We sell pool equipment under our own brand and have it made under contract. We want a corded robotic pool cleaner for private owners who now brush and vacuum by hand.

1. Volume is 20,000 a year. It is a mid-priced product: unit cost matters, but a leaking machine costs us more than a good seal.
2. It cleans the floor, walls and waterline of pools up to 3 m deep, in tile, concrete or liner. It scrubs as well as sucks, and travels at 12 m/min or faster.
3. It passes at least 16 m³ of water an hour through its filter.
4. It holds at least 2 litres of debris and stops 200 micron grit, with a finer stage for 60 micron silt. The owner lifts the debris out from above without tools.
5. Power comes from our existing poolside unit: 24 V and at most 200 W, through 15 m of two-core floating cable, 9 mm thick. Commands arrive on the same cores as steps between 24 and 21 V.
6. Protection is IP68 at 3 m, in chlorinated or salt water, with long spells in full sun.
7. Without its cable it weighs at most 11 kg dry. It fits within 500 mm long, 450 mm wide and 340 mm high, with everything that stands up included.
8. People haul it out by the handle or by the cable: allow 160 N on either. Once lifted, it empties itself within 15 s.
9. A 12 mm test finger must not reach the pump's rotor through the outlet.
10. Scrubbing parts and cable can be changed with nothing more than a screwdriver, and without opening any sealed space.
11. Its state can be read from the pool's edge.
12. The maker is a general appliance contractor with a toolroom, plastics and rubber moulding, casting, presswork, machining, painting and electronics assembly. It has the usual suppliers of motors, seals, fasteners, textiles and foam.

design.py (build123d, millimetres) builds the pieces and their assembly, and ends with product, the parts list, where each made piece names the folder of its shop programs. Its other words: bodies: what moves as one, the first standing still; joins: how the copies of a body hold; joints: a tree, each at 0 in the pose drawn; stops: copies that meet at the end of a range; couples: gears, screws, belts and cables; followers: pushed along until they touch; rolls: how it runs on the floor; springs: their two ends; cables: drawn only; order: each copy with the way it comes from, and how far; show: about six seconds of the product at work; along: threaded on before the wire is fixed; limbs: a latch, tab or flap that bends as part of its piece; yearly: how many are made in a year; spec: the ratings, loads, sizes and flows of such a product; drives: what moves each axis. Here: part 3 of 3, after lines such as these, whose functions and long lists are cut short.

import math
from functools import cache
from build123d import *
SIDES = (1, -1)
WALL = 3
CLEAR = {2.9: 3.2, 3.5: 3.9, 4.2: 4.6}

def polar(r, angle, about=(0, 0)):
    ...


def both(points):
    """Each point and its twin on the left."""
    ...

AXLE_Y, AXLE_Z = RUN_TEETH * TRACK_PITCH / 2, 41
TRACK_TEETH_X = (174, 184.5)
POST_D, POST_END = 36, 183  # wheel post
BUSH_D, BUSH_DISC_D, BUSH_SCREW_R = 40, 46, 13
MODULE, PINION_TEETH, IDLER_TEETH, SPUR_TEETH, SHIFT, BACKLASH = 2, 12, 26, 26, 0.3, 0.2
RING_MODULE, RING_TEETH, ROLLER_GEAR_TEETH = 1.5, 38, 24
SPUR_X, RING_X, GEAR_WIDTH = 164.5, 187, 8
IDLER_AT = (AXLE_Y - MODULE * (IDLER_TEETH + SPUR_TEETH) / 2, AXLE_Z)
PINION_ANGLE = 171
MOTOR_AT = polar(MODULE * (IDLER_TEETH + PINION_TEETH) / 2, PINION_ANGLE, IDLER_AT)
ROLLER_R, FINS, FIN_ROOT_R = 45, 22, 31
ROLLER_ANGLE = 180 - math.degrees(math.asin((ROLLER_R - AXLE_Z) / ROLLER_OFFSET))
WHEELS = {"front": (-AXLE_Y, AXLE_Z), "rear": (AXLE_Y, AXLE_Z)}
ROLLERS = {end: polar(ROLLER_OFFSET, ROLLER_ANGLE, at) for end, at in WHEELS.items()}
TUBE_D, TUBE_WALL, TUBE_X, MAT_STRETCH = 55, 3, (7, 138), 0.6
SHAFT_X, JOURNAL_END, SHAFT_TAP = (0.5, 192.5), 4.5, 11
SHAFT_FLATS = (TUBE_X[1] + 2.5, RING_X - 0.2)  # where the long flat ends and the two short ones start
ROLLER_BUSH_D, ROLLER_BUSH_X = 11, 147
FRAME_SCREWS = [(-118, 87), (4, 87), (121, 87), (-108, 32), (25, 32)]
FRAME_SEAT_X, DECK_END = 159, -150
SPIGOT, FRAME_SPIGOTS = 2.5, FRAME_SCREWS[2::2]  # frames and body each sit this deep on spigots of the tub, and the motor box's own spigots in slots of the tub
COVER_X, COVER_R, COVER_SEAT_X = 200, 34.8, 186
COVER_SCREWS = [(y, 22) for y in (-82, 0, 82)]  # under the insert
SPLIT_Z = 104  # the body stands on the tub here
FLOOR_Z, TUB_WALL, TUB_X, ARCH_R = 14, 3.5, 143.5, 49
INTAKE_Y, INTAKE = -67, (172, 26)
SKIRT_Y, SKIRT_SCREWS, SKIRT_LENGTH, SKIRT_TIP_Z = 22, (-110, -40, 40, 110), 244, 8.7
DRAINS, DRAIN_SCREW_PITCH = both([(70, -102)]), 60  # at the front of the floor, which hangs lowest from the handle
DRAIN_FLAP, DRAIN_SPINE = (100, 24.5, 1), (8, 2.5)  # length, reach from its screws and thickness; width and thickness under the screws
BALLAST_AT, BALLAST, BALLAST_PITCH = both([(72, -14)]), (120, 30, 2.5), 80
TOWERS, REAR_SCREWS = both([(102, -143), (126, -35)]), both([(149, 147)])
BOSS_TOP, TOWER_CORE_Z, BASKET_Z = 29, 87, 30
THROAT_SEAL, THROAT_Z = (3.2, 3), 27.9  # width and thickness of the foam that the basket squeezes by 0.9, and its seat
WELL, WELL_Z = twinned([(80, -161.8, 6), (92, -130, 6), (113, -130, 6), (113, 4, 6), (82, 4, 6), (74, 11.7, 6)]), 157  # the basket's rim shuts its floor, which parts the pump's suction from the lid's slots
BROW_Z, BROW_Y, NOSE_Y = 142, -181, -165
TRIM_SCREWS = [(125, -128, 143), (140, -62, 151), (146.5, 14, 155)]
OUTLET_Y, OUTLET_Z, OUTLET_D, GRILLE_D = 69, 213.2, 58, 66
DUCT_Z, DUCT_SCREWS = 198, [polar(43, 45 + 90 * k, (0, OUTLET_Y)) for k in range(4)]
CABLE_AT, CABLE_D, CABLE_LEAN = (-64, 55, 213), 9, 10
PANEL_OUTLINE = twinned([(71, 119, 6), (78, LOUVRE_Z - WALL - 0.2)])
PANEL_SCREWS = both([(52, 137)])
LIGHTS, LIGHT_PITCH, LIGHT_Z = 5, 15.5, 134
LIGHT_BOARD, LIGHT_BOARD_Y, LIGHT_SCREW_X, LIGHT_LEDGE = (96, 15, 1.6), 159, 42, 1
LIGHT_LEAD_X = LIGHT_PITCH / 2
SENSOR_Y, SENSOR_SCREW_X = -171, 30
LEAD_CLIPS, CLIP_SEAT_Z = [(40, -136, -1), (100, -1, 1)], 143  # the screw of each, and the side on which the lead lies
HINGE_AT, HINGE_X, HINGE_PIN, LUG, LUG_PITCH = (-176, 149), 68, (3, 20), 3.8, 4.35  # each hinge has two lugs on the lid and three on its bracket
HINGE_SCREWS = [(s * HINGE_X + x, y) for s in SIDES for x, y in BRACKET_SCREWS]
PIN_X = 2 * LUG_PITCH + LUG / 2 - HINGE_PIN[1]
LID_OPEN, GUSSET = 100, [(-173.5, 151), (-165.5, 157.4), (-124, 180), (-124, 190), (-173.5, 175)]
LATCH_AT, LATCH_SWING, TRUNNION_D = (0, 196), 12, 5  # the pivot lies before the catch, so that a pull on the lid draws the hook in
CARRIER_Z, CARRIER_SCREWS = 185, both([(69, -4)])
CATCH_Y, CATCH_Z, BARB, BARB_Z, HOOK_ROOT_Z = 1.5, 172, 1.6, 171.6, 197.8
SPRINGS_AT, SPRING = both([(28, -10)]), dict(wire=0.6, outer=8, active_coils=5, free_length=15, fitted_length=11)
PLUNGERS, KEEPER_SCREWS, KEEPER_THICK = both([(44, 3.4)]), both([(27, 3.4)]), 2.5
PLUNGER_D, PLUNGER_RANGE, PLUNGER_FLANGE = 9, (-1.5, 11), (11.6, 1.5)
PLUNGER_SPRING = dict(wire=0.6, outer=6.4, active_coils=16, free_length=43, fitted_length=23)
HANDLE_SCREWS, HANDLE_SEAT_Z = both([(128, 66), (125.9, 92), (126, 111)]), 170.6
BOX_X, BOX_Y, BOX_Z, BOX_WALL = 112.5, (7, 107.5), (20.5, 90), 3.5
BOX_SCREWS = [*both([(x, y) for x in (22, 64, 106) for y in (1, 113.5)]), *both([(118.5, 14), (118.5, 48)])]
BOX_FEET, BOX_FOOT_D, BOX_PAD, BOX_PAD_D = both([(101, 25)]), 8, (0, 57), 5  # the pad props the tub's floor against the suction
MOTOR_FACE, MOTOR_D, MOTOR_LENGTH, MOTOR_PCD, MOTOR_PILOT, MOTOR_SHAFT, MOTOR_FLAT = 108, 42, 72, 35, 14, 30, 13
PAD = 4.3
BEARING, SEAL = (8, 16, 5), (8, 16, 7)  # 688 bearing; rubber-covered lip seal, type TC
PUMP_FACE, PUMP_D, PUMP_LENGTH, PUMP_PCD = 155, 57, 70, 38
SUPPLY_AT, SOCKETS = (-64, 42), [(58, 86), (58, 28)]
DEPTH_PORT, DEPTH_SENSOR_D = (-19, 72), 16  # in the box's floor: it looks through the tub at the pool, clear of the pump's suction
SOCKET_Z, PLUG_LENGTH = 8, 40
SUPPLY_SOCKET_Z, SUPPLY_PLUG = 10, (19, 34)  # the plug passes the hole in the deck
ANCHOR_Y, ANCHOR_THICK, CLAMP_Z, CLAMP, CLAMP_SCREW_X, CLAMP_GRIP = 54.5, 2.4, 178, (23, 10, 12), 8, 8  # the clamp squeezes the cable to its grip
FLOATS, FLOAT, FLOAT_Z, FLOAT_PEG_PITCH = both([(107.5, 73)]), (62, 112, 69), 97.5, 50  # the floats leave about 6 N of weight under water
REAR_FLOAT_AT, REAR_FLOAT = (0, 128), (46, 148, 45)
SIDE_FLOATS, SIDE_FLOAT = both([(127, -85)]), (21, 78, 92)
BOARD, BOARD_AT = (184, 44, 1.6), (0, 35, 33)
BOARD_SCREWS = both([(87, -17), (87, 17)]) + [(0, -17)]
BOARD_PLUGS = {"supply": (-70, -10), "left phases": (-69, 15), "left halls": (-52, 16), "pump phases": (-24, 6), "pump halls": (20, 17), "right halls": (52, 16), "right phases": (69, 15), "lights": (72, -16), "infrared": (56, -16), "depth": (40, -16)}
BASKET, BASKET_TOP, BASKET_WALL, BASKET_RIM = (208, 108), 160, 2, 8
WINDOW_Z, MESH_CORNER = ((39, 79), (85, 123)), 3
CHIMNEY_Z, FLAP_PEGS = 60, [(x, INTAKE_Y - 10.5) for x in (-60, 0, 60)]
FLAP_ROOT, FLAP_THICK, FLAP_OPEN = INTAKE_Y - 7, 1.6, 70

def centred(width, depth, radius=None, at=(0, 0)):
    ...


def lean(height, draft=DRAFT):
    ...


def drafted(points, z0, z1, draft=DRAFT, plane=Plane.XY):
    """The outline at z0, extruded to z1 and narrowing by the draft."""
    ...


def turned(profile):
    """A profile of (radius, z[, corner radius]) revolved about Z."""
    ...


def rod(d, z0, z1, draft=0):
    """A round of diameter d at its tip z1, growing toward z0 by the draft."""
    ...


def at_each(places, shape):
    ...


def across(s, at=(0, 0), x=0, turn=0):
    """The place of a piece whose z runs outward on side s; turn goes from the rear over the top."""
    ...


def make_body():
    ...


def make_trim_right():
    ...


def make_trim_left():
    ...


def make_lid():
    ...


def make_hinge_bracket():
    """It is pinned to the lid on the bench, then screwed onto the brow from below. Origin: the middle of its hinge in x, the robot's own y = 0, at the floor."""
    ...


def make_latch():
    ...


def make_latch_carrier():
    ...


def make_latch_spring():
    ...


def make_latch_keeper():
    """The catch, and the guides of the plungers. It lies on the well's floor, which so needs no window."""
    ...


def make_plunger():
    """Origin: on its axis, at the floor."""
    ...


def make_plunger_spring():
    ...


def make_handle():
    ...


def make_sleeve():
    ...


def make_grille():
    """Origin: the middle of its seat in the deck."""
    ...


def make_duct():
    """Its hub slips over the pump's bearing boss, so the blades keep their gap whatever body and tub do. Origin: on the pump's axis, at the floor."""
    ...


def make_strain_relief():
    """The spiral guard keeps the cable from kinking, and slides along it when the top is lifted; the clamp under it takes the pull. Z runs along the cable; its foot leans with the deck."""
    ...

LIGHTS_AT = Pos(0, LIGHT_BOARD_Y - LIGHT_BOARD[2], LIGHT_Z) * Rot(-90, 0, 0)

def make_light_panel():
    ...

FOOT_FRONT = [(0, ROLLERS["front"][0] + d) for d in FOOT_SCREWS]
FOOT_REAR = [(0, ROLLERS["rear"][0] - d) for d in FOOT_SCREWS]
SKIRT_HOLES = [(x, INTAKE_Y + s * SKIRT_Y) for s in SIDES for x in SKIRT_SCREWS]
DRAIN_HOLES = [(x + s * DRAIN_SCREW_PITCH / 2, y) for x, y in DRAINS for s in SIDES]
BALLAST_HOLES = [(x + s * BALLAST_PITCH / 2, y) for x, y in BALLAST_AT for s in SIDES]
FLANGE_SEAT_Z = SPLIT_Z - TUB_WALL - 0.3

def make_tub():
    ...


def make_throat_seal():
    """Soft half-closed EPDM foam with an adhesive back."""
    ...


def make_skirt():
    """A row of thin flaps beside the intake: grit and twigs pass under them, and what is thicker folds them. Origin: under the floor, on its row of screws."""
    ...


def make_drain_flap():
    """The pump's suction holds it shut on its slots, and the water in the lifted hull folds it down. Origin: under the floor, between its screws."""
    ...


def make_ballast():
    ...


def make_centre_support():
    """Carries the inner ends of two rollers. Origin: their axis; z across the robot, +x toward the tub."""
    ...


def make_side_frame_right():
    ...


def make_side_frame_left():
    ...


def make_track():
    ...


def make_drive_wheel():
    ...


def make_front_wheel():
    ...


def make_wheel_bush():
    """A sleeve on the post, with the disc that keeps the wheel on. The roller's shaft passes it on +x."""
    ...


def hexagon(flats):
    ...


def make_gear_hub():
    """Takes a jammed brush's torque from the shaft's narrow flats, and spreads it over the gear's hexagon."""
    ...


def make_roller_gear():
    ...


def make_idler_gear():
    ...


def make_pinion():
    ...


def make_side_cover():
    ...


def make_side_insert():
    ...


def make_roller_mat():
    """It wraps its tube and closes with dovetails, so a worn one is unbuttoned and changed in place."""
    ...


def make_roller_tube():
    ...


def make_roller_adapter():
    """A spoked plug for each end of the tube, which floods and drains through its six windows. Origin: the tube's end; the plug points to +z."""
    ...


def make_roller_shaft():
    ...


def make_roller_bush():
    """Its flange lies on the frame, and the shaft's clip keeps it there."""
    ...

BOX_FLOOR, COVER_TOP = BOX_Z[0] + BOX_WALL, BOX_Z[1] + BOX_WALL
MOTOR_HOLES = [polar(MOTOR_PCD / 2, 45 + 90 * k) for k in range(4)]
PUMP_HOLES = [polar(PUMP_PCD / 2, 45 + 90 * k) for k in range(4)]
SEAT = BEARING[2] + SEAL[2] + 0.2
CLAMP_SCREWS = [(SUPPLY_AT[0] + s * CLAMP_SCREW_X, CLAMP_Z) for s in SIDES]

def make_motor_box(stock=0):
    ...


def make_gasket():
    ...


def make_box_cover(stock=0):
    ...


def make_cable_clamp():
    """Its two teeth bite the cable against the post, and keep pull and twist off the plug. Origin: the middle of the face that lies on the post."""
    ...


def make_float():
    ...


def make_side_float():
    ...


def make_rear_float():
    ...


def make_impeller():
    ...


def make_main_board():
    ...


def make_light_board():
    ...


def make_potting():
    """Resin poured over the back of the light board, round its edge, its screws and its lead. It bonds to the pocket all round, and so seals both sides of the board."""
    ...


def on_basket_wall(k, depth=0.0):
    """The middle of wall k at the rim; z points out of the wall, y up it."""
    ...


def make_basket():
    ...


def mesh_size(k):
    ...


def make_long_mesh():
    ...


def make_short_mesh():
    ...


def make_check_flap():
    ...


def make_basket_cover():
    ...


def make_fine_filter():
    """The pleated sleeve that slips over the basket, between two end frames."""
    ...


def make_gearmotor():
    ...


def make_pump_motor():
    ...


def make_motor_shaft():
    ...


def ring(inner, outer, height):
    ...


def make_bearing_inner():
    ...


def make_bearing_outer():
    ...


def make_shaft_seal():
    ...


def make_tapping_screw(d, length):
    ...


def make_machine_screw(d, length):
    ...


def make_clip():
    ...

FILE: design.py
def make_hinge_pin():
    r, length = HINGE_PIN[0] / 2, HINGE_PIN[1]
    with BuildPart() as pin:
        add(turned([(0, 0), (r - 0.3, 0), (r, 0.3), (r, length - 0.3), (r - 0.3, length), (0, length)]))
    return pin.part


def make_supply_socket():
    """Its M16 x 1.5 thread points to -z."""
    with BuildPart() as socket:
        add(turned([(0, -10), (8, -10), (8, 0), (9.5, 0), (9.5, SUPPLY_SOCKET_Z), (8, SUPPLY_SOCKET_Z), (8, 0.5), (0, 0.5)]))
        with BuildSketch():
            RegularPolygon(10, 6, major_radius=False)
            Circle(9, mode=Mode.SUBTRACT)
        extrude(amount=4)
    return socket.part


def make_supply_plug():
    r, length = SUPPLY_PLUG[0] / 2, SUPPLY_PLUG[1]
    with BuildPart() as plug:
        add(turned([(0, -9), (8, -9), (8, 0), (r, 0), (r, 12), (r - 1, 12), (r - 1, length - 10), (CABLE_D / 2 + 1.5, length), (0, length)]))
    return plug.part


LEAD_CLIP_D = 4  # diameter of the cable or bundle that it holds
LEAD_CLIP_W = 10  # width of the band
LEAD_CLIP_T = 1.2  # thickness of the band
LEAD_CLIP_BEND = 1  # inner radius of the upper leg's bend
LEAD_CLIP_HOLE = 4.4  # screw hole
LEAD_CLIP_HX = 10.0  # from the cable's axis to the screw
LEAD_CLIP_END = 15.0  # from the cable's axis to the legs' end


def make_lead_clip_band():
    r, b = LEAD_CLIP_D / 2 + LEAD_CLIP_T / 2, LEAD_CLIP_BEND + LEAD_CLIP_T / 2  # to the middle of the band: the loop, the upper leg's bend
    zl, zu = r + LEAD_CLIP_T / 2, 1.5 * LEAD_CLIP_T + 0.2
    fall = math.asin((zl - zu - b) / (r + b))
    xb = (r + b) * math.cos(fall)
    deg = math.degrees(fall)
    with BuildPart() as band:
        with BuildLine(Plane.XZ) as path:
            Line((LEAD_CLIP_END, LEAD_CLIP_T / 2), (0, LEAD_CLIP_T / 2))
            CenterArc((0, zl), r, -90, -270 - deg)
            CenterArc((xb, zu + b), b, 180 - deg, 90 + deg)
            Line((xb, zu), (LEAD_CLIP_END, zu))
        with BuildSketch(Plane(origin=(LEAD_CLIP_END, 0, LEAD_CLIP_T / 2), x_dir=(0, 1, 0), z_dir=(-1, 0, 0))):
            Rectangle(LEAD_CLIP_W, LEAD_CLIP_T)
        sweep(path=path.line)
        with Locations((LEAD_CLIP_HX, 0)):
            Cylinder(LEAD_CLIP_HOLE / 2, 10, mode=Mode.SUBTRACT)
        fillet(band.edges().filter_by(Axis.Z).group_by(Axis.X)[-1], 0.4 * LEAD_CLIP_W)  # the legs' rounded ends
    return band.part


def make_socket():
    """Panel socket M12 A to IEC 61076-2-101; its M12 x 1.5 thread points to -z."""
    with BuildPart() as socket:
        add(turned([(0, -10), (6, -10), (6, 0), (7.5, 0), (7.5, SOCKET_Z), (6, SOCKET_Z), (6, 0.5), (0, 0.5)]))
        with BuildSketch():
            RegularPolygon(8.5, 6, major_radius=False)
            Circle(7, mode=Mode.SUBTRACT)
        extrude(amount=4)
    return socket.part


def make_plug():
    with BuildPart() as plug:
        add(turned([(0, -7), (6, -7), (6, 0), (7.5, 0), (7.5, 10), (6.5, 10), (6.5, 28), (4, PLUG_LENGTH), (0, PLUG_LENGTH)]))
    return plug.part


def make_lock_nut(thread, flats):
    with BuildPart() as nut:
        with BuildSketch():
            RegularPolygon(flats / 2, 6, major_radius=False)
            Circle(thread / 2, mode=Mode.SUBTRACT)
        extrude(amount=5)
    return nut.part


def make_depth_sensor():
    with BuildPart() as sensor:
        add([turned([(0, -12), (6, -12), (6, 0), (DEPTH_SENSOR_D / 2, 0), (DEPTH_SENSOR_D / 2, 5), (0, 5)]), drafted(hexagon(13), 5, 8, 0)])
        add(rod(3, 5, 9), mode=Mode.SUBTRACT)
    return sensor.part


def make_infrared_sensor():
    with BuildPart() as sensor:
        add([drafted(centred(2 * SENSOR_SCREW_X + 8, 8, 3), 0, 2.5, 0), drafted(centred(40, 10, 2), 0, 11, 0)])
        add([*at_each(both([(SENSOR_SCREW_X, 0)]), rod(CLEAR[2.9], -1, 3)), *[Plane.XZ.location * Pos(x, 6) * rod(6, 6, 4.4) for x in (-8, 8)]], mode=Mode.SUBTRACT)
    return sensor.part


# ---------------------------------------------------------------- places

DOWN = Rot(180, 0, 0)
IDLER_TURN = 180 / IDLER_TEETH
PINION_TURN = PINION_ANGLE + 180 + ((PINION_ANGLE - IDLER_TURN) * IDLER_TEETH / 360 - 0.5) * 360 / PINION_TEETH
ROLLER_TURN = ROLLER_ANGLE * (1 - RING_TEETH / ROLLER_GEAR_TEETH)
FIN_TURN = 270 + 180 / FINS
CORNERS = [(s, end) for s in SIDES for end in WHEELS]
SPINDLES = [across(s, ROLLERS[end], turn=ROLLER_TURN) for s, end in CORNERS]
MOTOR_FACES = [*[across(s, MOTOR_AT, MOTOR_FACE) for s in SIDES], Pos(0, OUTLET_Y, PUMP_FACE)]
MOTOR_SHAFTS = [*[across(s, MOTOR_AT, MOTOR_FACE, PINION_TURN) for s in SIDES], MOTOR_FACES[2]]
FACE_SCREWS = [face * Pos(*hole, PAD) for face, holes in zip(MOTOR_FACES, (MOTOR_HOLES, MOTOR_HOLES, PUMP_HOLES)) for hole in holes]
UPRIGHT = [across(1), across(-1, turn=180)]
RELIEF_AT = Pos(*CABLE_AT) * Rot(-CABLE_LEAN, 0, 0)
MESH_AT = [on_basket_wall(k, BASKET_WALL) * Pos(0, (WINDOW_Z[0][0] + WINDOW_Z[1][1]) / 2 - BASKET_TOP, -mesh_size(0)[2]) for k in range(4)]
PORT_Z, DEPTH_Z = COVER_TOP + 1, BOX_Z[0] - 1
CLIPS_AT = [Pos(x, y + way * LEAD_CLIP_HX, CLIP_SEAT_Z) * Rot(0, 0, -90 * way) * DOWN for x, y, way in LEAD_CLIPS]

if __name__ == "__main__":
    middle, long, longest = (make_tapping_screw(3.5, length) for length in (13, 16, 19))
    small, stout, m3, m4 = make_tapping_screw(2.9, 9.5), make_tapping_screw(4.2, 16), make_machine_screw(3, 10), make_machine_screw(4, 10)
    drive_wheel, front_wheel, wheel_bush, roller_gear, idler, pinion = make_drive_wheel(), make_front_wheel(), make_wheel_bush(), make_roller_gear(), make_idler_gear(), make_pinion()
    tube, adapter, shaft, roller_bush, support = make_roller_tube(), make_roller_adapter(), make_roller_shaft(), make_roller_bush(), make_centre_support()
    insert, skirt, drain_flap, ballast, foam, spring = make_side_insert(), make_skirt(), make_drain_flap(), make_ballast(), make_float(), make_latch_spring()
    gearmotor, motor_shaft, inner, outer, seal, pin = make_gearmotor(), make_motor_shaft(), make_bearing_inner(), make_bearing_outer(), make_shaft_seal(), make_hinge_pin()
    socket, lead_plug, clip, small_nut, long_mesh, short_mesh, side_foam = make_socket(), make_plug(), make_clip(), make_lock_nut(12, 17), make_long_mesh(), make_short_mesh(), make_side_float()
    bracket, plunger, plunger_spring, gear_hub, lead_clip = make_hinge_bracket(), make_plunger(), make_plunger_spring(), make_gear_hub(), make_lead_clip_band()
    screw_seal, port_seal, washer, large_washer = ring(3.1, 6.5, 1), ring(12, 17, 1.2), ring(4.3, 9, 0.8), ring(4.3, 12, 1)
    assembly = Compound(children=[
        make_tub(),  # Tub-1
        make_body(),  # Body-1
        make_trim_right(),  # Right trim-1
        make_trim_left(),  # Left trim-1
        make_lid(),  # Lid-1
        make_latch(),  # Latch-1
        make_latch_carrier(),  # Latch carrier-1
        *[Pos(*at, CARRIER_Z) * spring for at in SPRINGS_AT],  # Latch spring
        *[Pos(*at, CARRIER_Z - WALL) * DOWN * middle for at in CARRIER_SCREWS],  # Carrier screw
        make_latch_keeper(),  # Latch keeper-1
        *[Pos(*at, WELL_Z + KEEPER_THICK) * middle for at in KEEPER_SCREWS],  # Keeper screw
        *[Pos(*at) * plunger for at in PLUNGERS],  # Plunger
        *[Pos(*at, WELL_Z) * plunger_spring for at in PLUNGERS],  # Plunger spring
        *[Pos(s * HINGE_X, 0) * bracket for s in SIDES],  # Hinge bracket
        *[across(1, HINGE_AT, s * HINGE_X + PIN_X) * pin for s in SIDES],  # Hinge pin
        *[Pos(*at, BROW_Z - WALL) * DOWN * small for at in HINGE_SCREWS],  # Hinge screw
        make_handle(),  # Handle-1
        make_sleeve(),  # Grip sleeve-1
        *[Pos(*at, HANDLE_SEAT_Z) * DOWN * stout for at in HANDLE_SCREWS],  # Handle screw
        *[Pos(x, y, z - WALL) * DOWN * middle for x, y, z in both(TRIM_SCREWS)],  # Trim screw
        *[Pos(*at, SPLIT_Z + SPIGOT + WALL) * long for at in TOWERS],  # Body screw
        *[Pos(*at, FLANGE_SEAT_Z) * DOWN * middle for at in REAR_SCREWS],  # Rear screw
        Pos(0, OUTLET_Y, OUTLET_Z) * make_grille(),  # Grille-1
        Pos(0, OUTLET_Y) * make_duct(),  # Duct-1
        *[Pos(*at, DUCT_Z - WALL) * DOWN * middle for at in DUCT_SCREWS],  # Duct screw
        RELIEF_AT * make_strain_relief(),  # Strain relief-1
        make_light_panel(),  # Light panel-1
        LIGHTS_AT * make_light_board(),  # Light board-1
        LIGHTS_AT * make_potting(),  # Potting-1
        *[LIGHTS_AT * Pos(s * LIGHT_SCREW_X, 0) * DOWN * small for s in SIDES],  # Light screw
        *[Pos(*at, PANEL_OUTLINE[1][1] - WALL) * DOWN * middle for at in PANEL_SCREWS],  # Panel screw
        Pos(0, SENSOR_Y, BROW_Z) * make_infrared_sensor(),  # Infrared sensor-1
        *[Pos(s * SENSOR_SCREW_X, SENSOR_Y, BROW_Z + 2.5) * small for s in SIDES],  # Sensor screw
        *[place * lead_clip for place in CLIPS_AT],  # Lead clip
        *[place * Pos(LEAD_CLIP_HX, 0, 2 * LEAD_CLIP_T + 0.2) * middle for place in CLIPS_AT],  # Clip screw
        UPRIGHT[0] * make_side_frame_right(),  # Right frame-1
        UPRIGHT[1] * make_side_frame_left(),  # Left frame-1
        *[across(s, at, FRAME_SEAT_X) * long for s in SIDES for at in FRAME_SCREWS],  # Frame screw
        *[place * make_track() for place in (UPRIGHT[0], Pos(0, 0, 2 * AXLE_Z) * across(-1))],  # Track
        *[place * make_side_cover() for place in UPRIGHT],  # Side cover
        *[place * insert for place in UPRIGHT],  # Side insert
        *[across(s, at, COVER_SEAT_X + WALL) * long for s in SIDES for at in COVER_SCREWS],  # Cover screw
        *[across(s, WHEELS["rear"]) * drive_wheel for s in SIDES],  # Drive wheel
        *[across(s, WHEELS["front"]) * front_wheel for s in SIDES],  # Front wheel
        *[across(s, WHEELS[end], turn=ROLLER_ANGLE) * wheel_bush for s, end in CORNERS],  # Wheel bush
        *[across(s, polar(-BUSH_SCREW_R, ROLLER_ANGLE, WHEELS[end]), POST_END + WALL) * middle for s, end in CORNERS],  # Bush screw
        *[across(s, IDLER_AT, turn=IDLER_TURN) * idler for s in SIDES],  # Idler gear
        *[across(s, IDLER_AT, SPUR_X + GEAR_WIDTH - 0.2) * large_washer for s in SIDES],  # Idler washer
        *[across(s, IDLER_AT, SPUR_X + GEAR_WIDTH + 0.8) * stout for s in SIDES],  # Idler screw
        *[across(s, MOTOR_AT, turn=PINION_TURN) * pinion for s in SIDES],  # Pinion
        *[place * Pos(0, 0, MOTOR_SHAFT + 3) * m4 for place in MOTOR_SHAFTS],  # Hub screw
        *[across(s, ROLLERS[end], turn=FIN_TURN) * make_roller_mat() for s, end in CORNERS],  # Roller mat
        *[place * Pos(0, 0, TUBE_X[0]) * tube for place in SPINDLES],  # Roller tube
        *[place * end * adapter for place in SPINDLES for end in (Pos(0, 0, TUBE_X[0]), Pos(0, 0, TUBE_X[1]) * Rot(0, 180, 0))],  # Roller adapter
        *[place * shaft for place in SPINDLES],  # Roller shaft
        *[place * Pos(0, 0, SHAFT_FLATS[0] + 0.03) * clip for place in SPINDLES],  # Shaft clip
        *[place * gear_hub for place in SPINDLES],  # Gear hub
        *[place * roller_gear for place in SPINDLES],  # Roller gear
        *[place * Pos(0, 0, SHAFT_X[1]) * washer for place in SPINDLES],  # Gear washer
        *[place * Pos(0, 0, SHAFT_X[1] + 0.8) * m4 for place in SPINDLES],  # Gear screw
        *[across(s, ROLLERS[end], ROLLER_BUSH_X) * roller_bush for s, end in CORNERS],  # Roller bush
        *[place * Pos(*at) * support for place, at in zip(UPRIGHT, (ROLLERS["front"], (-ROLLERS["rear"][0], ROLLER_R)))],  # Centre support
        *[Pos(*at, FLOOR_Z - 3.5) * DOWN * long for at in FOOT_FRONT],  # Front support screw
        *[Pos(*at, FLOOR_Z - 3.5) * DOWN * longest for at in FOOT_REAR],  # Rear support screw
        Pos(0, INTAKE_Y, THROAT_Z) * make_throat_seal(),  # Throat seal-1
        *[Pos(0, INTAKE_Y, FLOOR_Z) * Rot(0, 0, turn) * Pos(0, SKIRT_Y) * skirt for turn in (0, 180)],  # Intake skirt
        *[Pos(*at, FLOOR_Z - 2.5) * DOWN * middle for at in SKIRT_HOLES],  # Skirt screw
        *[Pos(*at, FLOOR_Z) * drain_flap for at in DRAINS],  # Drain flap
        *[Pos(*at, FLOOR_Z - DRAIN_SPINE[1]) * DOWN * middle for at in DRAIN_HOLES],  # Drain screw
        *[Pos(*at, FLOOR_Z - BALLAST[2]) * ballast for at in BALLAST_AT],  # Ballast plate
        *[Pos(*at, FLOOR_Z - BALLAST[2]) * DOWN * middle for at in BALLAST_HOLES],  # Ballast screw
        make_motor_box(),  # Motor box-1
        make_gasket(),  # Box gasket-1
        make_box_cover(),  # Box cover-1
        *[Pos(*at, COVER_TOP) * long for at in BOX_SCREWS],  # Box screw
        *[Pos(*at, FLOOR_Z) * DOWN * long for at in BOX_FEET],  # Foot screw
        *[place * gearmotor for place in MOTOR_FACES[:2]],  # Gearmotor
        *[place * motor_shaft for place in MOTOR_SHAFTS[:2]],  # Gearmotor shaft
        MOTOR_FACES[2] * make_pump_motor(),  # Pump motor-1
        MOTOR_SHAFTS[2] * motor_shaft,  # Pump shaft-1
        *[place * screw_seal for place in FACE_SCREWS],  # Screw seal
        *[place * Pos(0, 0, 1) * m3 for place in FACE_SCREWS],  # Motor screw
        *[place * Pos(0, 0, PAD) * outer for place in MOTOR_FACES],  # Bearing outer ring
        *[place * Pos(0, 0, PAD) * inner for place in MOTOR_FACES],  # Bearing inner ring
        *[place * Pos(0, 0, PAD + SEAT - SEAL[2]) * seal for place in MOTOR_FACES],  # Shaft seal
        Pos(0, OUTLET_Y) * make_impeller(),  # Impeller-1
        Pos(*BOARD_AT) * make_main_board(),  # Main board-1
        *[Pos(*BOARD_AT) * Pos(*at, BOARD[2]) * small for at in BOARD_SCREWS],  # Board screw
        Pos(*SUPPLY_AT, PORT_Z) * make_supply_socket(),  # Supply socket-1
        Pos(*SUPPLY_AT, PORT_Z + SUPPLY_SOCKET_Z) * make_supply_plug(),  # Supply plug-1
        Pos(*SUPPLY_AT, COVER_TOP - 0.1) * ring(16, 21, 1.2),  # Gland seal-1
        Pos(*SUPPLY_AT, BOX_Z[1] - 5) * make_lock_nut(16, 22),  # Gland nut-1
        Pos(SUPPLY_AT[0], ANCHOR_Y, CLAMP_Z) * Rot(90, 0, 0) * make_cable_clamp(),  # Cable clamp-1
        *[Pos(x, ANCHOR_Y + ANCHOR_THICK, z) * Rot(-90, 0, 0) * middle for x, z in CLAMP_SCREWS],  # Clamp screw
        *[Pos(*at, PORT_Z) * socket for at in SOCKETS],  # Lead socket
        *[Pos(*at, PORT_Z + SOCKET_Z) * lead_plug for at in SOCKETS],  # Lead plug
        Pos(*DEPTH_PORT, DEPTH_Z) * DOWN * make_depth_sensor(),  # Depth sensor-1
        *[place * port_seal for place in (*[Pos(*at, COVER_TOP - 0.1) for at in SOCKETS], Pos(*DEPTH_PORT, DEPTH_Z - 0.1))],  # Port seal
        *[place * small_nut for place in (*[Pos(*at, BOX_Z[1] - 5) for at in SOCKETS], Pos(*DEPTH_PORT, BOX_FLOOR))],  # Port nut
        *[Pos(*at, FLOAT_Z) * foam for at in FLOATS],  # Float
        Pos(*REAR_FLOAT_AT, FLOAT_Z) * Rot(0, 0, 90) * make_rear_float(),  # Rear float-1
        *[Pos(*at, FLOOR_Z + TUB_WALL) * side_foam for at in SIDE_FLOATS],  # Side float
        make_basket(),  # Basket-1
        make_basket_cover(),  # Basket cover-1
        make_check_flap(),  # Check flap-1

        *[place * long_mesh for place in MESH_AT[::2]],  # Long mesh
        *[place * short_mesh for place in MESH_AT[1::2]],  # Short mesh
        make_fine_filter(),  # Fine filter-1
    ])


# ---------------------------------------------------------------- the product

DARK, BLACK, BLUE, GREY, WHITE = "#45454d plastic", "#1d1d21 plastic", "#35b8ea plastic", "#a5a2ab plastic", "#ecebe4 plastic"
STAINLESS = {"material": "stainless steel 316", "finish": "stainless steel"}
GEARMOTOR = "brushless motor 42 mm with planetary gearhead, 24 V 20 W, 28:1, 140 rpm, 1.2 N m, Hall sensors, stainless shaft with two flats"
PUMP_MOTOR = "brushless motor 57 mm, 24 V 110 W, 3000 rpm, 0.35 N m, Hall sensors, stainless shaft with two flats"
SIDE_NAMES = {1: "right", -1: "left"}
REDUCTION = SPUR_TEETH / PINION_TEETH
POPPERS = [(k, f"{SIDE_NAMES[s]} plunger") for k, s in enumerate(SIDES, 1)]


def made(name, material, finish, **more):
    return {name: {"folder": name.lower().replace(" ", "_"), "material": material, "finish": finish, **more}}


def screws(size, *names):
    return {f"{name} screw": {"bought": size, **STAINLESS} for name in names}


def thread(d, pitch, at, z0, z1, male=False):
    return {"male": male, "d": d, "pitch": pitch, "from": [*at, z0], "to": [*at, z1]}


def each(name, count, first=1):
    return [f"{name}-{k}" for k in range(first, first + count)]


def put(copies, way, travel):
    return {"put": [copies] if isinstance(copies, str) else copies, "from": way, "travel": travel}


def hinge(name, at, axis=(1, 0, 0), on="chassis", **more):
    return {"name": name, "type": "hinge", "on": on, "moves": name, "at": list(at), "axis": list(axis), **more}


def lead(d, finish, *points):
    """A cable through points (x, y, z), heading at each from the one before to the one after, or as given there."""
    ways = [Vector(p[3]) if len(p) > 3 else Vector(points[min(k + 1, len(points) - 1)][:3]) - Vector(points[max(k - 1, 0)][:3]) for k, p in enumerate(points)]
    return {"d": d, "finish": finish, "through": [["chassis", list(p[:3]), list(way.normalized())] for p, way in zip(points, ways)]}


def laid(d, finish, *corners):
    """A cable that runs straight between corners, and rounds each at a little over three diameters."""
    stops, radius = [Vector(corner) for corner in corners], 3.2 * d
    ways = [(b - a).normalized() for a, b in zip(stops, stops[1:])]
    points = [(*stops[0], ways[0])]
    for corner, u, v in zip(stops[1:], ways, ways[1:]):
        back = lean(radius, u.get_angle(v) / 2)
        middle = corner + (v - u).normalized() * (math.hypot(radius, back) - radius)
        points += [(*(corner - u * back), u), (*middle, u + v), (*(corner + v * back), v)]
    return lead(d, finish, *points, (*stops[-1], ways[-1]))


def plug(name, dx=0):
    x, y = BOARD_PLUGS[name]
    return (BOARD_AT[0] + x + dx, BOARD_AT[1] + y, BOARD_AT[2] + BOARD[2], BELOW)


def down_to(name, z):
    """The last two corners of a lead that drops from z into its plug on the board."""
    return [(*plug(name)[:2], z), plug(name)[:3]]


UP, BELOW = [0, 0, 1], [0, 0, -1]
RELIEF_WAY = (0, -math.sin(math.radians(CABLE_LEAN)), -math.cos(math.radians(CABLE_LEAN)))
ON_RELIEF = [(*(RELIEF_AT * Pos(0, 0, z)).position, RELIEF_WAY) for z in (88, 40, -14)]

pieces = {
    **made("Tub", "ASA", BLACK), **made("Body", "ASA", DARK), **made("Lid", "ASA", DARK),
    **made("Right trim", "ABS", "#b9b8c0 paint"), **made("Left trim", "ABS", "#b9b8c0 paint"),
    **made("Latch", "acetal (POM)", BLUE), **made("Latch carrier", "ASA", BLACK), **made("Latch spring", "stainless steel 304", "stainless steel"),
    **made("Hinge bracket", "ASA", DARK), **made("Latch keeper", "ASA", BLACK), **made("Plunger", "acetal (POM)", BLACK), **made("Plunger spring", "stainless steel 304", "stainless steel"),
    **made("Cable clamp", "PBT-GF30", BLACK), **made("Throat seal", "foam", "black rubber"), **made("Gear hub", "sintered stainless steel", "stainless steel"),
    **made("Handle", "PP-GF30", "#34343b plastic"), **made("Grip sleeve", "TPE", BLUE), **made("Grille", "ASA", DARK), **made("Duct", "ASA", BLACK),
    **made("Strain relief", "TPU", BLACK), **made("Light panel", "PC", "#20222a plastic"), **made("Light board", "FR4", "green"),
    **made("Right frame", "ASA", DARK), **made("Left frame", "ASA", DARK), **made("Track", "TPU", GREY), **made("Side cover", "ASA", DARK), **made("Side insert", "ASA", BLUE),
    **made("Drive wheel", "acetal (POM)", DARK), **made("Front wheel", "acetal (POM)", DARK), **made("Wheel bush", "HDPE", WHITE),
    **made("Idler gear", "acetal (POM)", WHITE), **made("Pinion", "acetal (POM)", WHITE), **made("Roller gear", "acetal (POM)", WHITE),
    **made("Roller mat", "TPU", "#aeabb4 plastic"), **made("Roller tube", "PVC", GREY), **made("Roller adapter", "ABS", BLACK),
    **made("Roller shaft", "stainless steel 316", "stainless steel", threads=[thread(4, 0.7, (0, 0), SHAFT_X[1], SHAFT_X[1] - SHAFT_TAP)]),
    **made("Roller bush", "acetal (POM)", BLACK), **made("Centre support", "acetal (POM)", BLACK),
    **made("Intake skirt", "TPE", BLACK), **made("Drain flap", "rubber EPDM", "black rubber"), **made("Ballast plate", "stainless steel 316", "stainless steel"),
    **made("Motor box", "PBT-GF30", BLACK), **made("Box gasket", "rubber EPDM", "black rubber"), **made("Box cover", "PBT-GF30", BLACK),
    **made("Impeller", "PBT-GF30", BLACK), **made("Main board", "FR4", "green"), **made("Float", "foam", WHITE), **made("Side float", "foam", WHITE), **made("Rear float", "foam", WHITE),
    **made("Basket", "ABS", WHITE), **made("Basket cover", "PP", BLACK), **made("Check flap", "silicone", "black rubber"),
    **made("Long mesh", "fabric", "#d8dadd plastic"), **made("Short mesh", "fabric", "#d8dadd plastic"),
    "Fine filter": {"bought": "pleated polyester filter element, 50 micron", "material": "polyester", "finish": "white plastic", "grams": 85},
    "Potting": {"bought": "polyurethane potting resin", "material": "resin", "finish": BLACK, "grams": 10},
    "Gearmotor": {"bought": GEARMOTOR, "material": "steel", "finish": "steel", "grams": 480, "threads": [thread(3, 0.5, at, 0, -7) for at in MOTOR_HOLES]},
    "Gearmotor shaft": {"bought": GEARMOTOR, **STAINLESS, "grams": 18, "threads": [thread(4, 0.7, (0, 0), MOTOR_SHAFT, MOTOR_SHAFT - 10)]},
    "Pump motor": {"bought": PUMP_MOTOR, "material": "steel", "finish": "blackened steel", "grams": 950, "threads": [thread(3, 0.5, at, 0, -7) for at in PUMP_HOLES]},
    "Pump shaft": {"bought": PUMP_MOTOR, **STAINLESS, "grams": 18, "threads": [thread(4, 0.7, (0, 0), MOTOR_SHAFT, MOTOR_SHAFT - 10)]},
    "Bearing outer ring": {"bought": "BEARING 688"}, "Bearing inner ring": {"bought": "BEARING 688"},
    "Shaft seal": {"bought": "rotary shaft seal 8 x 16 x 7, two lips, stainless spring, FKM", "material": "rubber FKM", "finish": "black rubber", "grams": 2},
    "Screw seal": {"bought": "sealing washer 3.1 x 6.5 x 1, stainless with EPDM", **STAINLESS, "grams": 0.2},
    "Supply socket": {"bought": "submersible panel socket M16, 2 pins, keyed, 15 A, IP68", **STAINLESS, "grams": 24, "threads": [thread(16, 1.5, (0, 0), 0, -10, True), thread(16, 1, (0, 0), SUPPLY_SOCKET_Z, 0.5)]},
    "Supply plug": {"bought": "submersible cable plug M16, 2 pins, keyed, 15 A, IP68, moulded on 9 mm cable", "material": "PBT-GF30", "finish": WHITE, "grams": 22, "threads": [thread(16, 1, (0, 0), 0, -9, True)]},
    "Lead clip": {"bought": "nylon P-clip 4 mm, 10 wide, M4, black", "material": "PA6", "finish": BLACK, "grams": 0.55, "flexible": True},
    "Lead socket": {"bought": "submersible panel socket M12 A, 4 pins, 4 A, IP68", **STAINLESS, "grams": 14, "threads": [thread(12, 1.5, (0, 0), 0, -10, True), thread(12, 1, (0, 0), SOCKET_Z, 0.5)]},
    "Lead plug": {"bought": "submersible cable plug M12 A, 4 pins, 4 A, IP68, wired by hand", "material": "PBT-GF30", "finish": BLACK, "grams": 16, "threads": [thread(12, 1, (0, 0), 0, -7, True)]},
    "Gland nut": {"bought": "gland lock nut M16 x 1.5, nylon", "material": "PA6", "finish": WHITE, "grams": 1.3, "threads": [thread(16, 1.5, (0, 0), 0, 5)]},
    "Port nut": {"bought": "gland lock nut M12 x 1.5, nylon", "material": "PA6", "finish": WHITE, "grams": 0.8, "threads": [thread(12, 1.5, (0, 0), 0, 5)]},
    "Gland seal": {"bought": "gland sealing ring M16, 1.2 thick, EPDM", "material": "rubber EPDM", "finish": "black rubber", "grams": 0.2},
    "Port seal": {"bought": "gland sealing ring M12, 1.2 thick, EPDM", "material": "rubber EPDM", "finish": "black rubber", "grams": 0.2},
    "Depth sensor": {"bought": "pressure sensor 2 bar, I2C, 3.3 V, M12 x 1.5 bulkhead", **STAINLESS, "grams": 18, "threads": [thread(12, 1.5, (0, 0), 0, -12, True)]},
    "Infrared sensor": {"bought": "potted infrared proximity sensor, 3.3 V, IP68", "material": "PC", "finish": BLACK, "grams": 8},
    "Hinge pin": {"bought": "half-length grooved pin ISO8741 3 x 20, stainless", **STAINLESS, "grams": 1.1},
    "Shaft clip": {"bought": "DIN6799 6", **STAINLESS}, "Gear washer": {"bought": "ISO7089 M4", **STAINLESS},
    "Idler washer": {"bought": "large washer ISO7093 M4, 12 x 1", **STAINLESS, "grams": 0.8},
    **screws("TAPPING 3.5x16", "Body", "Frame", "Cover", "Front support", "Box", "Foot"), **screws("TAPPING 3.5x19", "Rear support"),
    **screws("TAPPING 3.5x13", "Carrier", "Trim", "Duct", "Panel", "Bush", "Skirt", "Drain", "Rear", "Ballast", "Keeper", "Clamp", "Clip"),
    **screws("TAPPING 2.9x9.5", "Light", "Sensor", "Board", "Hinge"), **screws("TAPPING 4.2x16", "Handle", "Idler"),
    **screws("ISO7045 M4x10", "Hub", "Gear"), **screws("ISO7045 M3x10", "Motor"),  # each with a locking patch on its thread, which these names can't say
}

bodies = {
    "chassis": ["Tub-1"],
    "impeller": ["Impeller-1", "Pump shaft-1", "Hub screw-3", "Bearing inner ring-3"],
    "lid": ["Lid-1", "Latch carrier-1", *each("Carrier screw", 2), *each("Latch spring", 2)],
    "latch": ["Latch-1"],
    **{plunger: [f"Plunger-{k}"] for k, plunger in POPPERS},
    "basket": ["Basket-1", "Basket cover-1", "Check flap-1", "Fine filter-1", *each("Long mesh", 2), *each("Short mesh", 2)],
}
joints = [
    hinge("impeller", (0, OUTLET_Y, PUMP_FACE), UP),  # anticlockwise from above: its left-hand blades drive the water up, and drag tightens its screw
    hinge("lid", (0, *HINGE_AT), range=[0, LID_OPEN], after={"latch": LATCH_SWING}, holds_by=["Latch-1", "Latch keeper-1"]),
    hinge("latch", (0, *LATCH_AT), on="lid", range=[0, LATCH_SWING]),
    {"name": "basket", "type": "slide", "on": "chassis", "moves": "basket", "at": [0, INTAKE_Y, BASKET_Z], "axis": UP, "range": [0, 180], "after": {"lid": LID_OPEN}, "comes_out": True, "holds_by": "hand"},
    *[{"name": plunger, "type": "slide", "on": "chassis", "moves": plunger, "at": [*PLUNGERS[k - 1], WELL_Z], "axis": UP, "range": list(PLUNGER_RANGE)} for k, plunger in POPPERS],
]
joins = [
    ["Grip sleeve-1", "Handle-1", "snap"], ["Grille-1", "Body-1", "snap"], ["Strain relief-1", "Body-1", "snap"],
    ["Potting-1", "Light board-1", "glue"], ["Potting-1", "Light panel-1", "glue"], ["Throat seal-1", "Tub-1", "glue"],
    ["Basket cover-1", "Basket-1", "snap"], ["Check flap-1", "Basket-1", "snap"], ["Fine filter-1", "Basket-1", "snap"],
    *[[mesh, "Basket-1", "glue"] for mesh in (*each("Long mesh", 2), *each("Short mesh", 2))],
    *[[f"{a}-{k}", b, "press"] for k in (1, 2) for a, b in (("Hinge pin", f"Hinge bracket-{k}"), ("Float", "Box cover-1"), ("Side float", "Tub-1"))], ["Rear float-1", "Tub-1", "press"],
    *[[f"Side insert-{k}", f"Side cover-{k}", "snap"] for k in (1, 2)],
    *[[f"{a}-{k}", seat, "press"] for k, seat in enumerate(("Motor box-1", "Motor box-1", "Box cover-1"), 1) for a in ("Bearing outer ring", "Shaft seal")],
    *[[f"Bearing inner ring-{k}", shaft, "press"] for k, shaft in enumerate((*each("Gearmotor shaft", 2), "Pump shaft-1"), 1)],
]
couples, drives, gearing, rolling = [], [], [], []
for n, s in enumerate(SIDES, 1):
    side, out = SIDE_NAMES[s], [s, 0, 0]
    frame = f"{side.title()} frame-1"
    bodies |= {f"{side} pinion": [f"Gearmotor shaft-{n}", f"Pinion-{n}", f"Hub screw-{n}", f"Bearing inner ring-{n}"], f"{side} idler": [f"Idler gear-{n}"],
               f"{side} rear wheel": [f"Drive wheel-{n}"], f"{side} front wheel": [f"Front wheel-{n}"]}
    joints += [hinge(f"{side} pinion", (s * MOTOR_FACE, *MOTOR_AT)), hinge(f"{side} idler", (s * SPUR_X, *IDLER_AT)), *[hinge(f"{side} {end} wheel", (s * TRACK_TEETH_X[0], *at)) for end, at in WHEELS.items()]]
    couples += [
        {"follows": f"{side} idler", "drive": f"{side} rear wheel", "ratio": -SPUR_TEETH / IDLER_TEETH, "between": [f"Idler gear-{n}", f"Drive wheel-{n}"]},
        {"follows": f"{side} pinion", "drive": f"{side} idler", "ratio": -IDLER_TEETH / PINION_TEETH, "between": [f"Pinion-{n}", f"Idler gear-{n}"]},
        {"follows": f"{side} front wheel", "drive": f"{side} rear wheel", "between": [f"Drive wheel-{n}", f"Front wheel-{n}"], "belt": f"Track-{n}"},
    ]
    drives.append({"joint": f"{side} rear wheel", "by": [f"Gearmotor-{n}", f"Gearmotor shaft-{n}"], "rated": 2.3, "peak": 4.2, "speed": round(140 * 6 / REDUCTION), "brake": False})
    for k, end, wheel_name in ((2 * n - 1, "front", "Front wheel"), (2 * n, "rear", "Drive wheel")):
        name, plugs = f"{side} {end} roller", each("Roller adapter", 2, 2 * k - 1)
        bodies[name] = [*plugs, *[f"{piece}-{k}" for piece in ("Roller mat", "Roller tube", "Roller shaft", "Shaft clip", "Gear hub", "Roller gear", "Gear washer", "Gear screw")]]
        joints.append(hinge(name, (s * ROLLER_BUSH_X, *ROLLERS[end])))
        couples.append({"follows": name, "drive": f"{side} {end} wheel", "ratio": RING_TEETH / ROLLER_GEAR_TEETH, "between": [f"Roller gear-{k}", f"{wheel_name}-{n}"]})
        joins += [[copy, f"Roller tube-{k}", "glue"] for copy in plugs] + [[f"Roller mat-{k}", f"Roller tube-{k}", "press"], [f"Roller bush-{k}", frame, "press"]]
        rolling += [{"group": name, "steps": [{"put": [f"Roller tube-{k}"]}, put(f"Roller mat-{k}", out, 145), put(plugs[0], [-s, 0, 0], 25), put(plugs[1], out, 25), put(f"Roller shaft-{k}", out, 150),
                                             {"put": [f"Shaft clip-{k}"], "path": [list(SPINDLES[k - 1].y_axis.direction * -11), [s * 60, 0, 0]]}]}, put(f"@{name}", out, 170)]
    pair = lambda name: each(name, 2, 2 * n - 1)
    gearing += [
        {"group": f"{side} frame", "steps": [{"put": [frame]}, put(pair("Roller bush"), [-s, 0, 0], 40)]}, put(f"@{side} frame", out, 80), put(each("Frame screw", len(FRAME_SCREWS), len(FRAME_SCREWS) * (n - 1) + 1), out, 50),
        put(f"Pinion-{n}", out, 75), put(f"Hub screw-{n}", out, 70), put(f"Idler gear-{n}", out, 35), put(f"Idler washer-{n}", out, 30), put(f"Idler screw-{n}", out, 40),
        put([f"Drive wheel-{n}", f"Front wheel-{n}"], out, 40), put(pair("Wheel bush"), out, 40), put(pair("Bush screw"), out, 30),
        put(pair("Gear hub"), out, 20), put(pair("Roller gear"), out, 20), put(pair("Gear washer"), out, 15), put(pair("Gear screw"), out, 20),
        {"put": [f"Track-{n}"], "in_place": "opened"},
        put(f"Side cover-{n}", out, 25), put(each("Cover screw", 3, 3 * n - 2), out, 35), put(f"Side insert-{n}", out, 15),
    ]
drives.append({"joint": "impeller", "by": ["Pump motor-1", "Pump shaft-1"], "rated": 0.35, "peak": 0.7, "speed": 18000, "brake": False})


def seated(k, way):
    """The step that presses bearing k into the bare moulding by its outer ring, with an anvil behind the wall."""
    return put([f"Bearing outer ring-{k}", f"Bearing inner ring-{k}"], way, 35)


def sealed(k, way):
    """The steps that fix motor k and seal its shaft."""
    return [put(each("Screw seal", 4, 4 * k - 3), way, 35), put(each("Motor screw", 4, 4 * k - 3), way, 45), put(f"Shaft seal-{k}", way, 30)]


# No motor is pushed by its case. A rod in the M4 end hole draws its oiled shaft through the bearing until its face meets the wall,
# against a hollow anvil that stands on the inner ring in the seal's empty seat.
order = [
    {"put": ["Tub-1"]},
    {"group": "motor unit", "steps": [
        {"put": ["Motor box-1"]}, *[seated(k, [s, 0, 0]) for k, s in enumerate(SIDES, 1)],
        *[step for k, s in enumerate(SIDES, 1) for step in ({"put": [f"Gearmotor-{k}", f"Gearmotor shaft-{k}"], "path": [[-s * (MOTOR_SHAFT + 1), 0, 0], [0, 0, 80]]}, *sealed(k, [s, 0, 0]))],
        put("Port seal-3", BELOW, 15), put("Depth sensor-1", BELOW, 25), put("Port nut-3", UP, 75),
        {"put": ["Main board-1"], "path": [[0, 0, 70]]}, put(each("Board screw", len(BOARD_SCREWS)), UP, 75), put("Box gasket-1", UP, 15),
        {"group": "pump head", "steps": [
            {"put": ["Box cover-1"]}, seated(3, UP), put(["Pump motor-1", "Pump shaft-1"], BELOW, 110), *sealed(3, UP),
            put(["Gland seal-1", *each("Port seal", 2)], UP, 100), put(["Supply socket-1", *each("Lead socket", 2)], UP, 110), put(["Gland nut-1", *each("Port nut", 2)], BELOW, 20)]},
        put("@pump head", UP, 20), put(each("Box screw", len(BOX_SCREWS)), UP, 125)]},  # the leads are plugged in with the cover held 90 above the box
    put("@motor unit", UP, 100), put(each("Foot screw", 2), BELOW, 30), put([*each("Side float", 2), "Rear float-1", "Throat seal-1"], UP, 100),
    put(each("Centre support", 2), BELOW, 80), put([*each("Front support screw", 2), *each("Rear support screw", 2)], BELOW, 30),
    put([*each("Intake skirt", 2), *each("Drain flap", 2), *each("Ballast plate", 2)], BELOW, 20),
    put([*each("Skirt screw", len(SKIRT_HOLES)), *each("Drain screw", len(DRAIN_HOLES)), *each("Ballast screw", 4)], BELOW, 30),
    {"group": "top", "steps": [
        {"put": ["Body-1"]}, put(["Right trim-1", "Left trim-1"], UP, 120), put(each("Trim screw", 6), BELOW, 75),
        put("Duct-1", BELOW, 110), put(each("Duct screw", 4), BELOW, 115), put(each("Lead clip", 2), BELOW, 50), put(each("Clip screw", 2), BELOW, 60),
        put(each("Plunger spring", 2), UP, 60), put(each("Plunger", 2), UP, 60), put("Latch keeper-1", UP, 60), put(each("Keeper screw", 2), UP, 70),
        {"group": "lights", "steps": [{"put": ["Light panel-1"]}, put("Light board-1", [0, -1, 0], 35), put(each("Light screw", 2), [0, -1, 0], 40), {"put": ["Potting-1"], "in_place": "poured"}]},
        {"put": ["@lights"], "path": [[0, -25, 0], [0, 0, -60]]}, put(each("Panel screw", 2), BELOW, 70),
        {"group": "handle", "steps": [{"put": ["Handle-1"]}, put("Grip sleeve-1", UP, 50)]}, put("@handle", UP, 60), put(each("Handle screw", len(HANDLE_SCREWS)), BELOW, 95),
        put("Infrared sensor-1", UP, 40), put(each("Sensor screw", 2), UP, 45)]},
    # The supply plug comes through the hole in the deck, and the top then slides down its cable. The impeller goes in by the outlet.
    put("Supply plug-1", UP, 100), put("Cable clamp-1", [0, -1, 0], 30), put(each("Clamp screw", 2), [0, 1, 0], 30), put([*each("Float", 2), *each("Lead plug", 2)], UP, 110),
    put("@top", UP, 110), put(each("Body screw", 4), UP, 130), put(each("Rear screw", 2), BELOW, 120),
    put("Strain relief-1", UP, 20), put("Impeller-1", UP, 60), put("Hub screw-3", UP, 50), put("Grille-1", UP, 15),
    {"group": "basket", "steps": [
        {"put": ["Basket-1"]}, put("Check flap-1", UP, 115),
        *[{"put": [mesh], "path": [list(Vector(polar(6, 90 * k + 90))), [0, 0, 135]]} for k, mesh in enumerate(("Long mesh-1", "Short mesh-1", "Long mesh-2", "Short mesh-2"))],
        put("Fine filter-1", BELOW, 135), put("Basket cover-1", UP, 30)]},
    put("@basket", UP, 190),
    {"group": "lid", "steps": [{"put": ["Lid-1"]}, put("Latch-1", BELOW, 70), put(each("Latch spring", 2), BELOW, 60), put("Latch carrier-1", BELOW, 60), put(each("Carrier screw", 2), BELOW, 60),
                               put(each("Hinge bracket", 2), BELOW, 30), put(each("Hinge pin", 2), [1, 0, 0], 40)]},
    {"put": ["@lid"], "path": [[0, BARB + 0.15, 0], [0, 0, 90]]}, put(each("Hinge screw", len(HINGE_SCREWS)), BELOW, 140),
    *rolling, *gearing,
]

# Supply: 24 V, 8.3 A from the poolside box, whose stop button and overload trip cut it; by the floating cable, its clamp and its sealed plug to J1. The 10 A fuse only backs up that trip. Of the 15 m only the first loop is drawn
# 24 V rail: three brushless drivers; each motor has a phase lead and a Hall lead. Drives take 1.1 A each, and the comparators of their drivers chop them at 2 A; the pump takes 5.5 A: 7.7 A in all.
# The controller reads the three shunts and keeps the sum to 8.2 A: the pump starts (8 A) with the tracks at rest, and is slowed to 4.2 A while both tracks push at their limit.
# The cycle keys and the radio of the poolside box reach the controller on the two supply cores: the box keys its output between 24 and 21 V, and a divider on the board reads it.
# The lights take 20 mA behind a resettable fuse of 0.1 A; the gate driver has 12 V from a regulator.
# 3.3 V rail, 0.3 A, from the step-down regulator: controller, inertial chip, Hall sensors, depth sensor and infrared sensor; each lead ends in its own keyed plug.
MOTOR_END, PLUG_TOP, PUMP_END = MOTOR_FACE - MOTOR_LENGTH, PORT_Z + SOCKET_Z + PLUG_LENGTH, PUMP_FACE - PUMP_LENGTH
IN_CLAMP = [(SUPPLY_AT[0], ANCHOR_Y - CABLE_D / 2, CLAMP_Z + s * CLAMP[1] / 2, BELOW) for s in SIDES]
IN_CLIPS = [[(x, place.position.Y, CLIP_SEAT_Z - LEAD_CLIP_D / 2 - LEAD_CLIP_T) for x in ends] for place, ends in zip(CLIPS_AT, ((26, 66), (139, 70)))]
cables = [
    lead(CABLE_D, "#b5b3ba rubber", (130, 230, 4.5, (-1, 0, 0)), (72, 216, 72), (48, 199, 134), (25, 183, 196), (-6, 152, 277), (-30, 121, 325), (-52, 96, 331, (-0.67, -1, -0.33)), *ON_RELIEF, *IN_CLAMP,
         (*SUPPLY_AT, PORT_Z + SUPPLY_SOCKET_Z + SUPPLY_PLUG[1], BELOW)),
    *[laid(3.5, "red rubber", (s * MOTOR_END, 86, 45), (s * 21, 86, 45), (s * 21, 82, 77), *down_to(f"{SIDE_NAMES[s]} phases", 77)) for s in SIDES],
    *[laid(3, "white rubber", (s * MOTOR_END, 70, 44), (s * 24, 70, 44), (s * 24, 68, 71), *down_to(f"{SIDE_NAMES[s]} halls", 71)) for s in SIDES],
    laid(2.5, "blue rubber", (*DEPTH_PORT, DEPTH_Z + 12), (*DEPTH_PORT, 55), (20, 32, 55), *down_to("depth", 55)),
    # Each lead from the box's cover lies in a service loop, so that the cover lifts 90 with all of them plugged in.
    *[laid(2.8, colour, (SUPPLY_AT[0] + dx, SUPPLY_AT[1], PORT_Z - 10), (SUPPLY_AT[0] + dx, SUPPLY_AT[1], 70 - dx), (-102, 40, 70 - dx), (-102, 16, 70 - dx), (-44, 16, 70 - dx), (-44, 34, 58 - dx), (*plug("supply", dx)[:2], 58 - dx), plug("supply", dx)[:3])
      for dx, colour in ((-2, "red rubber"), (2, "black rubber"))],
    laid(4.5, "red rubber", (-6, 92, PUMP_END), (-6, 92, 66), (8, 16, 70), (-26, 14, 78), *down_to("pump phases", 62)),
    laid(3, "white rubber", (8, 92, PUMP_END), (8, 92, 73), (16, 15, 80), (42, 15, 80), (42, 36, 66), *down_to("pump halls", 62)),
    laid(3, "black rubber", (*SOCKETS[0], PORT_Z - 10), (*SOCKETS[0], 73), (102, 86, 73), (102, 19, 73), *down_to("lights", 60)),
    laid(3, "black rubber", (*SOCKETS[1], PORT_Z - 10), (*SOCKETS[1], 73), (93, 26, 76), (93, 50, 64), (32, 40, 56), (32, 19, 60), *down_to("infrared", 60)),
    # These two have slack, so that the top lifts far enough to reach their plugs. It lies aside of the pump, whose struts keep it from the blades.
    laid(4, "black rubber", (LIGHT_LEAD_X, LIGHT_BOARD_Y - LIGHT_BOARD[2], LIGHT_Z), (LIGHT_LEAD_X, 120, LIGHT_Z), (LIGHT_LEAD_X, 120, 164), (SOCKETS[0][0], 120, 164), (*SOCKETS[0], 178), (*SOCKETS[0], PLUG_TOP)),
    laid(4, "black rubber", (0, SENSOR_Y + 5, BROW_Z + 6), (0, IN_CLIPS[0][0][1], BROW_Z + 6), *IN_CLIPS[0], (108, -156, 116), (126, -134, 118), (139, -70, 122), *IN_CLIPS[1],
         (70, 56, 140), (70, 56, 178), (104, 56, 178), (104, 28, 178), (*SOCKETS[1], 178), (*SOCKETS[1], PLUG_TOP)),
]

product = {
    "name": "Corded twin-track pool cleaner",
    "yearly": 20000,
    "pieces": pieces,
    "bodies": bodies,
    "joins": joins,
    "joints": joints,
    "couples": couples,
    "drives": drives,
    "stops": [
        {"joint": "lid", "at": 0, "between": ["Lid-1", "Basket cover-1"]}, {"joint": "lid", "at": LID_OPEN, "between": ["Lid-1", "Body-1"]},
        {"joint": "latch", "at": 0, "between": ["Latch-1", "Latch carrier-1"]}, {"joint": "latch", "at": LATCH_SWING, "between": ["Latch-1", "Latch carrier-1"]},
        {"joint": "basket", "at": 0, "between": ["Basket-1", "Body-1"]},
        *[{"joint": plunger, "at": at, "between": [f"Plunger-{k}", stop]} for k, plunger in POPPERS for at, stop in zip(PLUNGER_RANGE, ("Body-1", "Latch keeper-1"))],
    ],
    "followers": [{"joint": plunger, "between": [f"Plunger-{k}", "Latch carrier-1"], "toward": 1} for k, plunger in POPPERS],
    "limbs": [{"name": "check flap", "of": "Check flap-1", "box": [[-INTAKE[0], FLAP_ROOT, CHIMNEY_Z - 0.5], [INTAKE[0], INTAKE_Y + 20, CHIMNEY_Z + 2]], "at": [0, FLAP_ROOT, CHIMNEY_Z + FLAP_THICK], "axis": [1, 0, 0], "range": [0, FLAP_OPEN]}],
    "springs": [
        *[{"copy": f"Latch spring-{k}", "from": ["lid", [*at, CARRIER_Z]], "to": ["latch", [*at, CARRIER_Z + SPRING["fitted_length"]]]} for k, at in enumerate(SPRINGS_AT, 1)],
        *[{"copy": f"Plunger spring-{k}", "from": ["chassis", [*at, WELL_Z]], "to": [plunger, [*at, WELL_Z + PLUNGER_SPRING["fitted_length"]]]} for (k, plunger), at in zip(POPPERS, PLUNGERS)],
    ],
    "rolls": {"along": [0, -1, 0], "wheels": [[f"{SIDE_NAMES[s]} rear wheel", f"Drive wheel-{n}"] for n, s in enumerate(SIDES, 1)]},
    "cables": cables,
    "order": order,
    "show": [
        {"move": {"impeller": 360, "check flap": FLAP_OPEN}, "seconds": 0.3},
        {"move": {"roll": 400, "impeller": 2520}, "seconds": 2.2, "steady": True},
        {"move": {"roll": 0, "impeller": 4320}, "seconds": 1.8, "steady": True},
        {"move": {"latch": LATCH_SWING, "check flap": 0}, "seconds": 0.3}, {"move": {"lid": LID_OPEN}, "seconds": 0.9}, {"move": {"basket": 150}, "seconds": 0.9},
    ],
    "spec": {"grams": 9500, "size": [400, 435, None], "volts": 24, "watts": 200, "ip": 68,
             "loads": [{"on": copy, "newtons": 160, "way": UP} for copy in ("Handle-1", "Cable clamp-1")],  # lifted out full of water, by its handle or its cable
             "flows": [{"of": "water", "bar": 0.1, "in": [0, INTAKE_Y, FLOOR_Z + 3], "out": [0, OUTLET_Y + 5, DUCT_Z + 5], "open": {"check flap": FLAP_OPEN}}]},
}
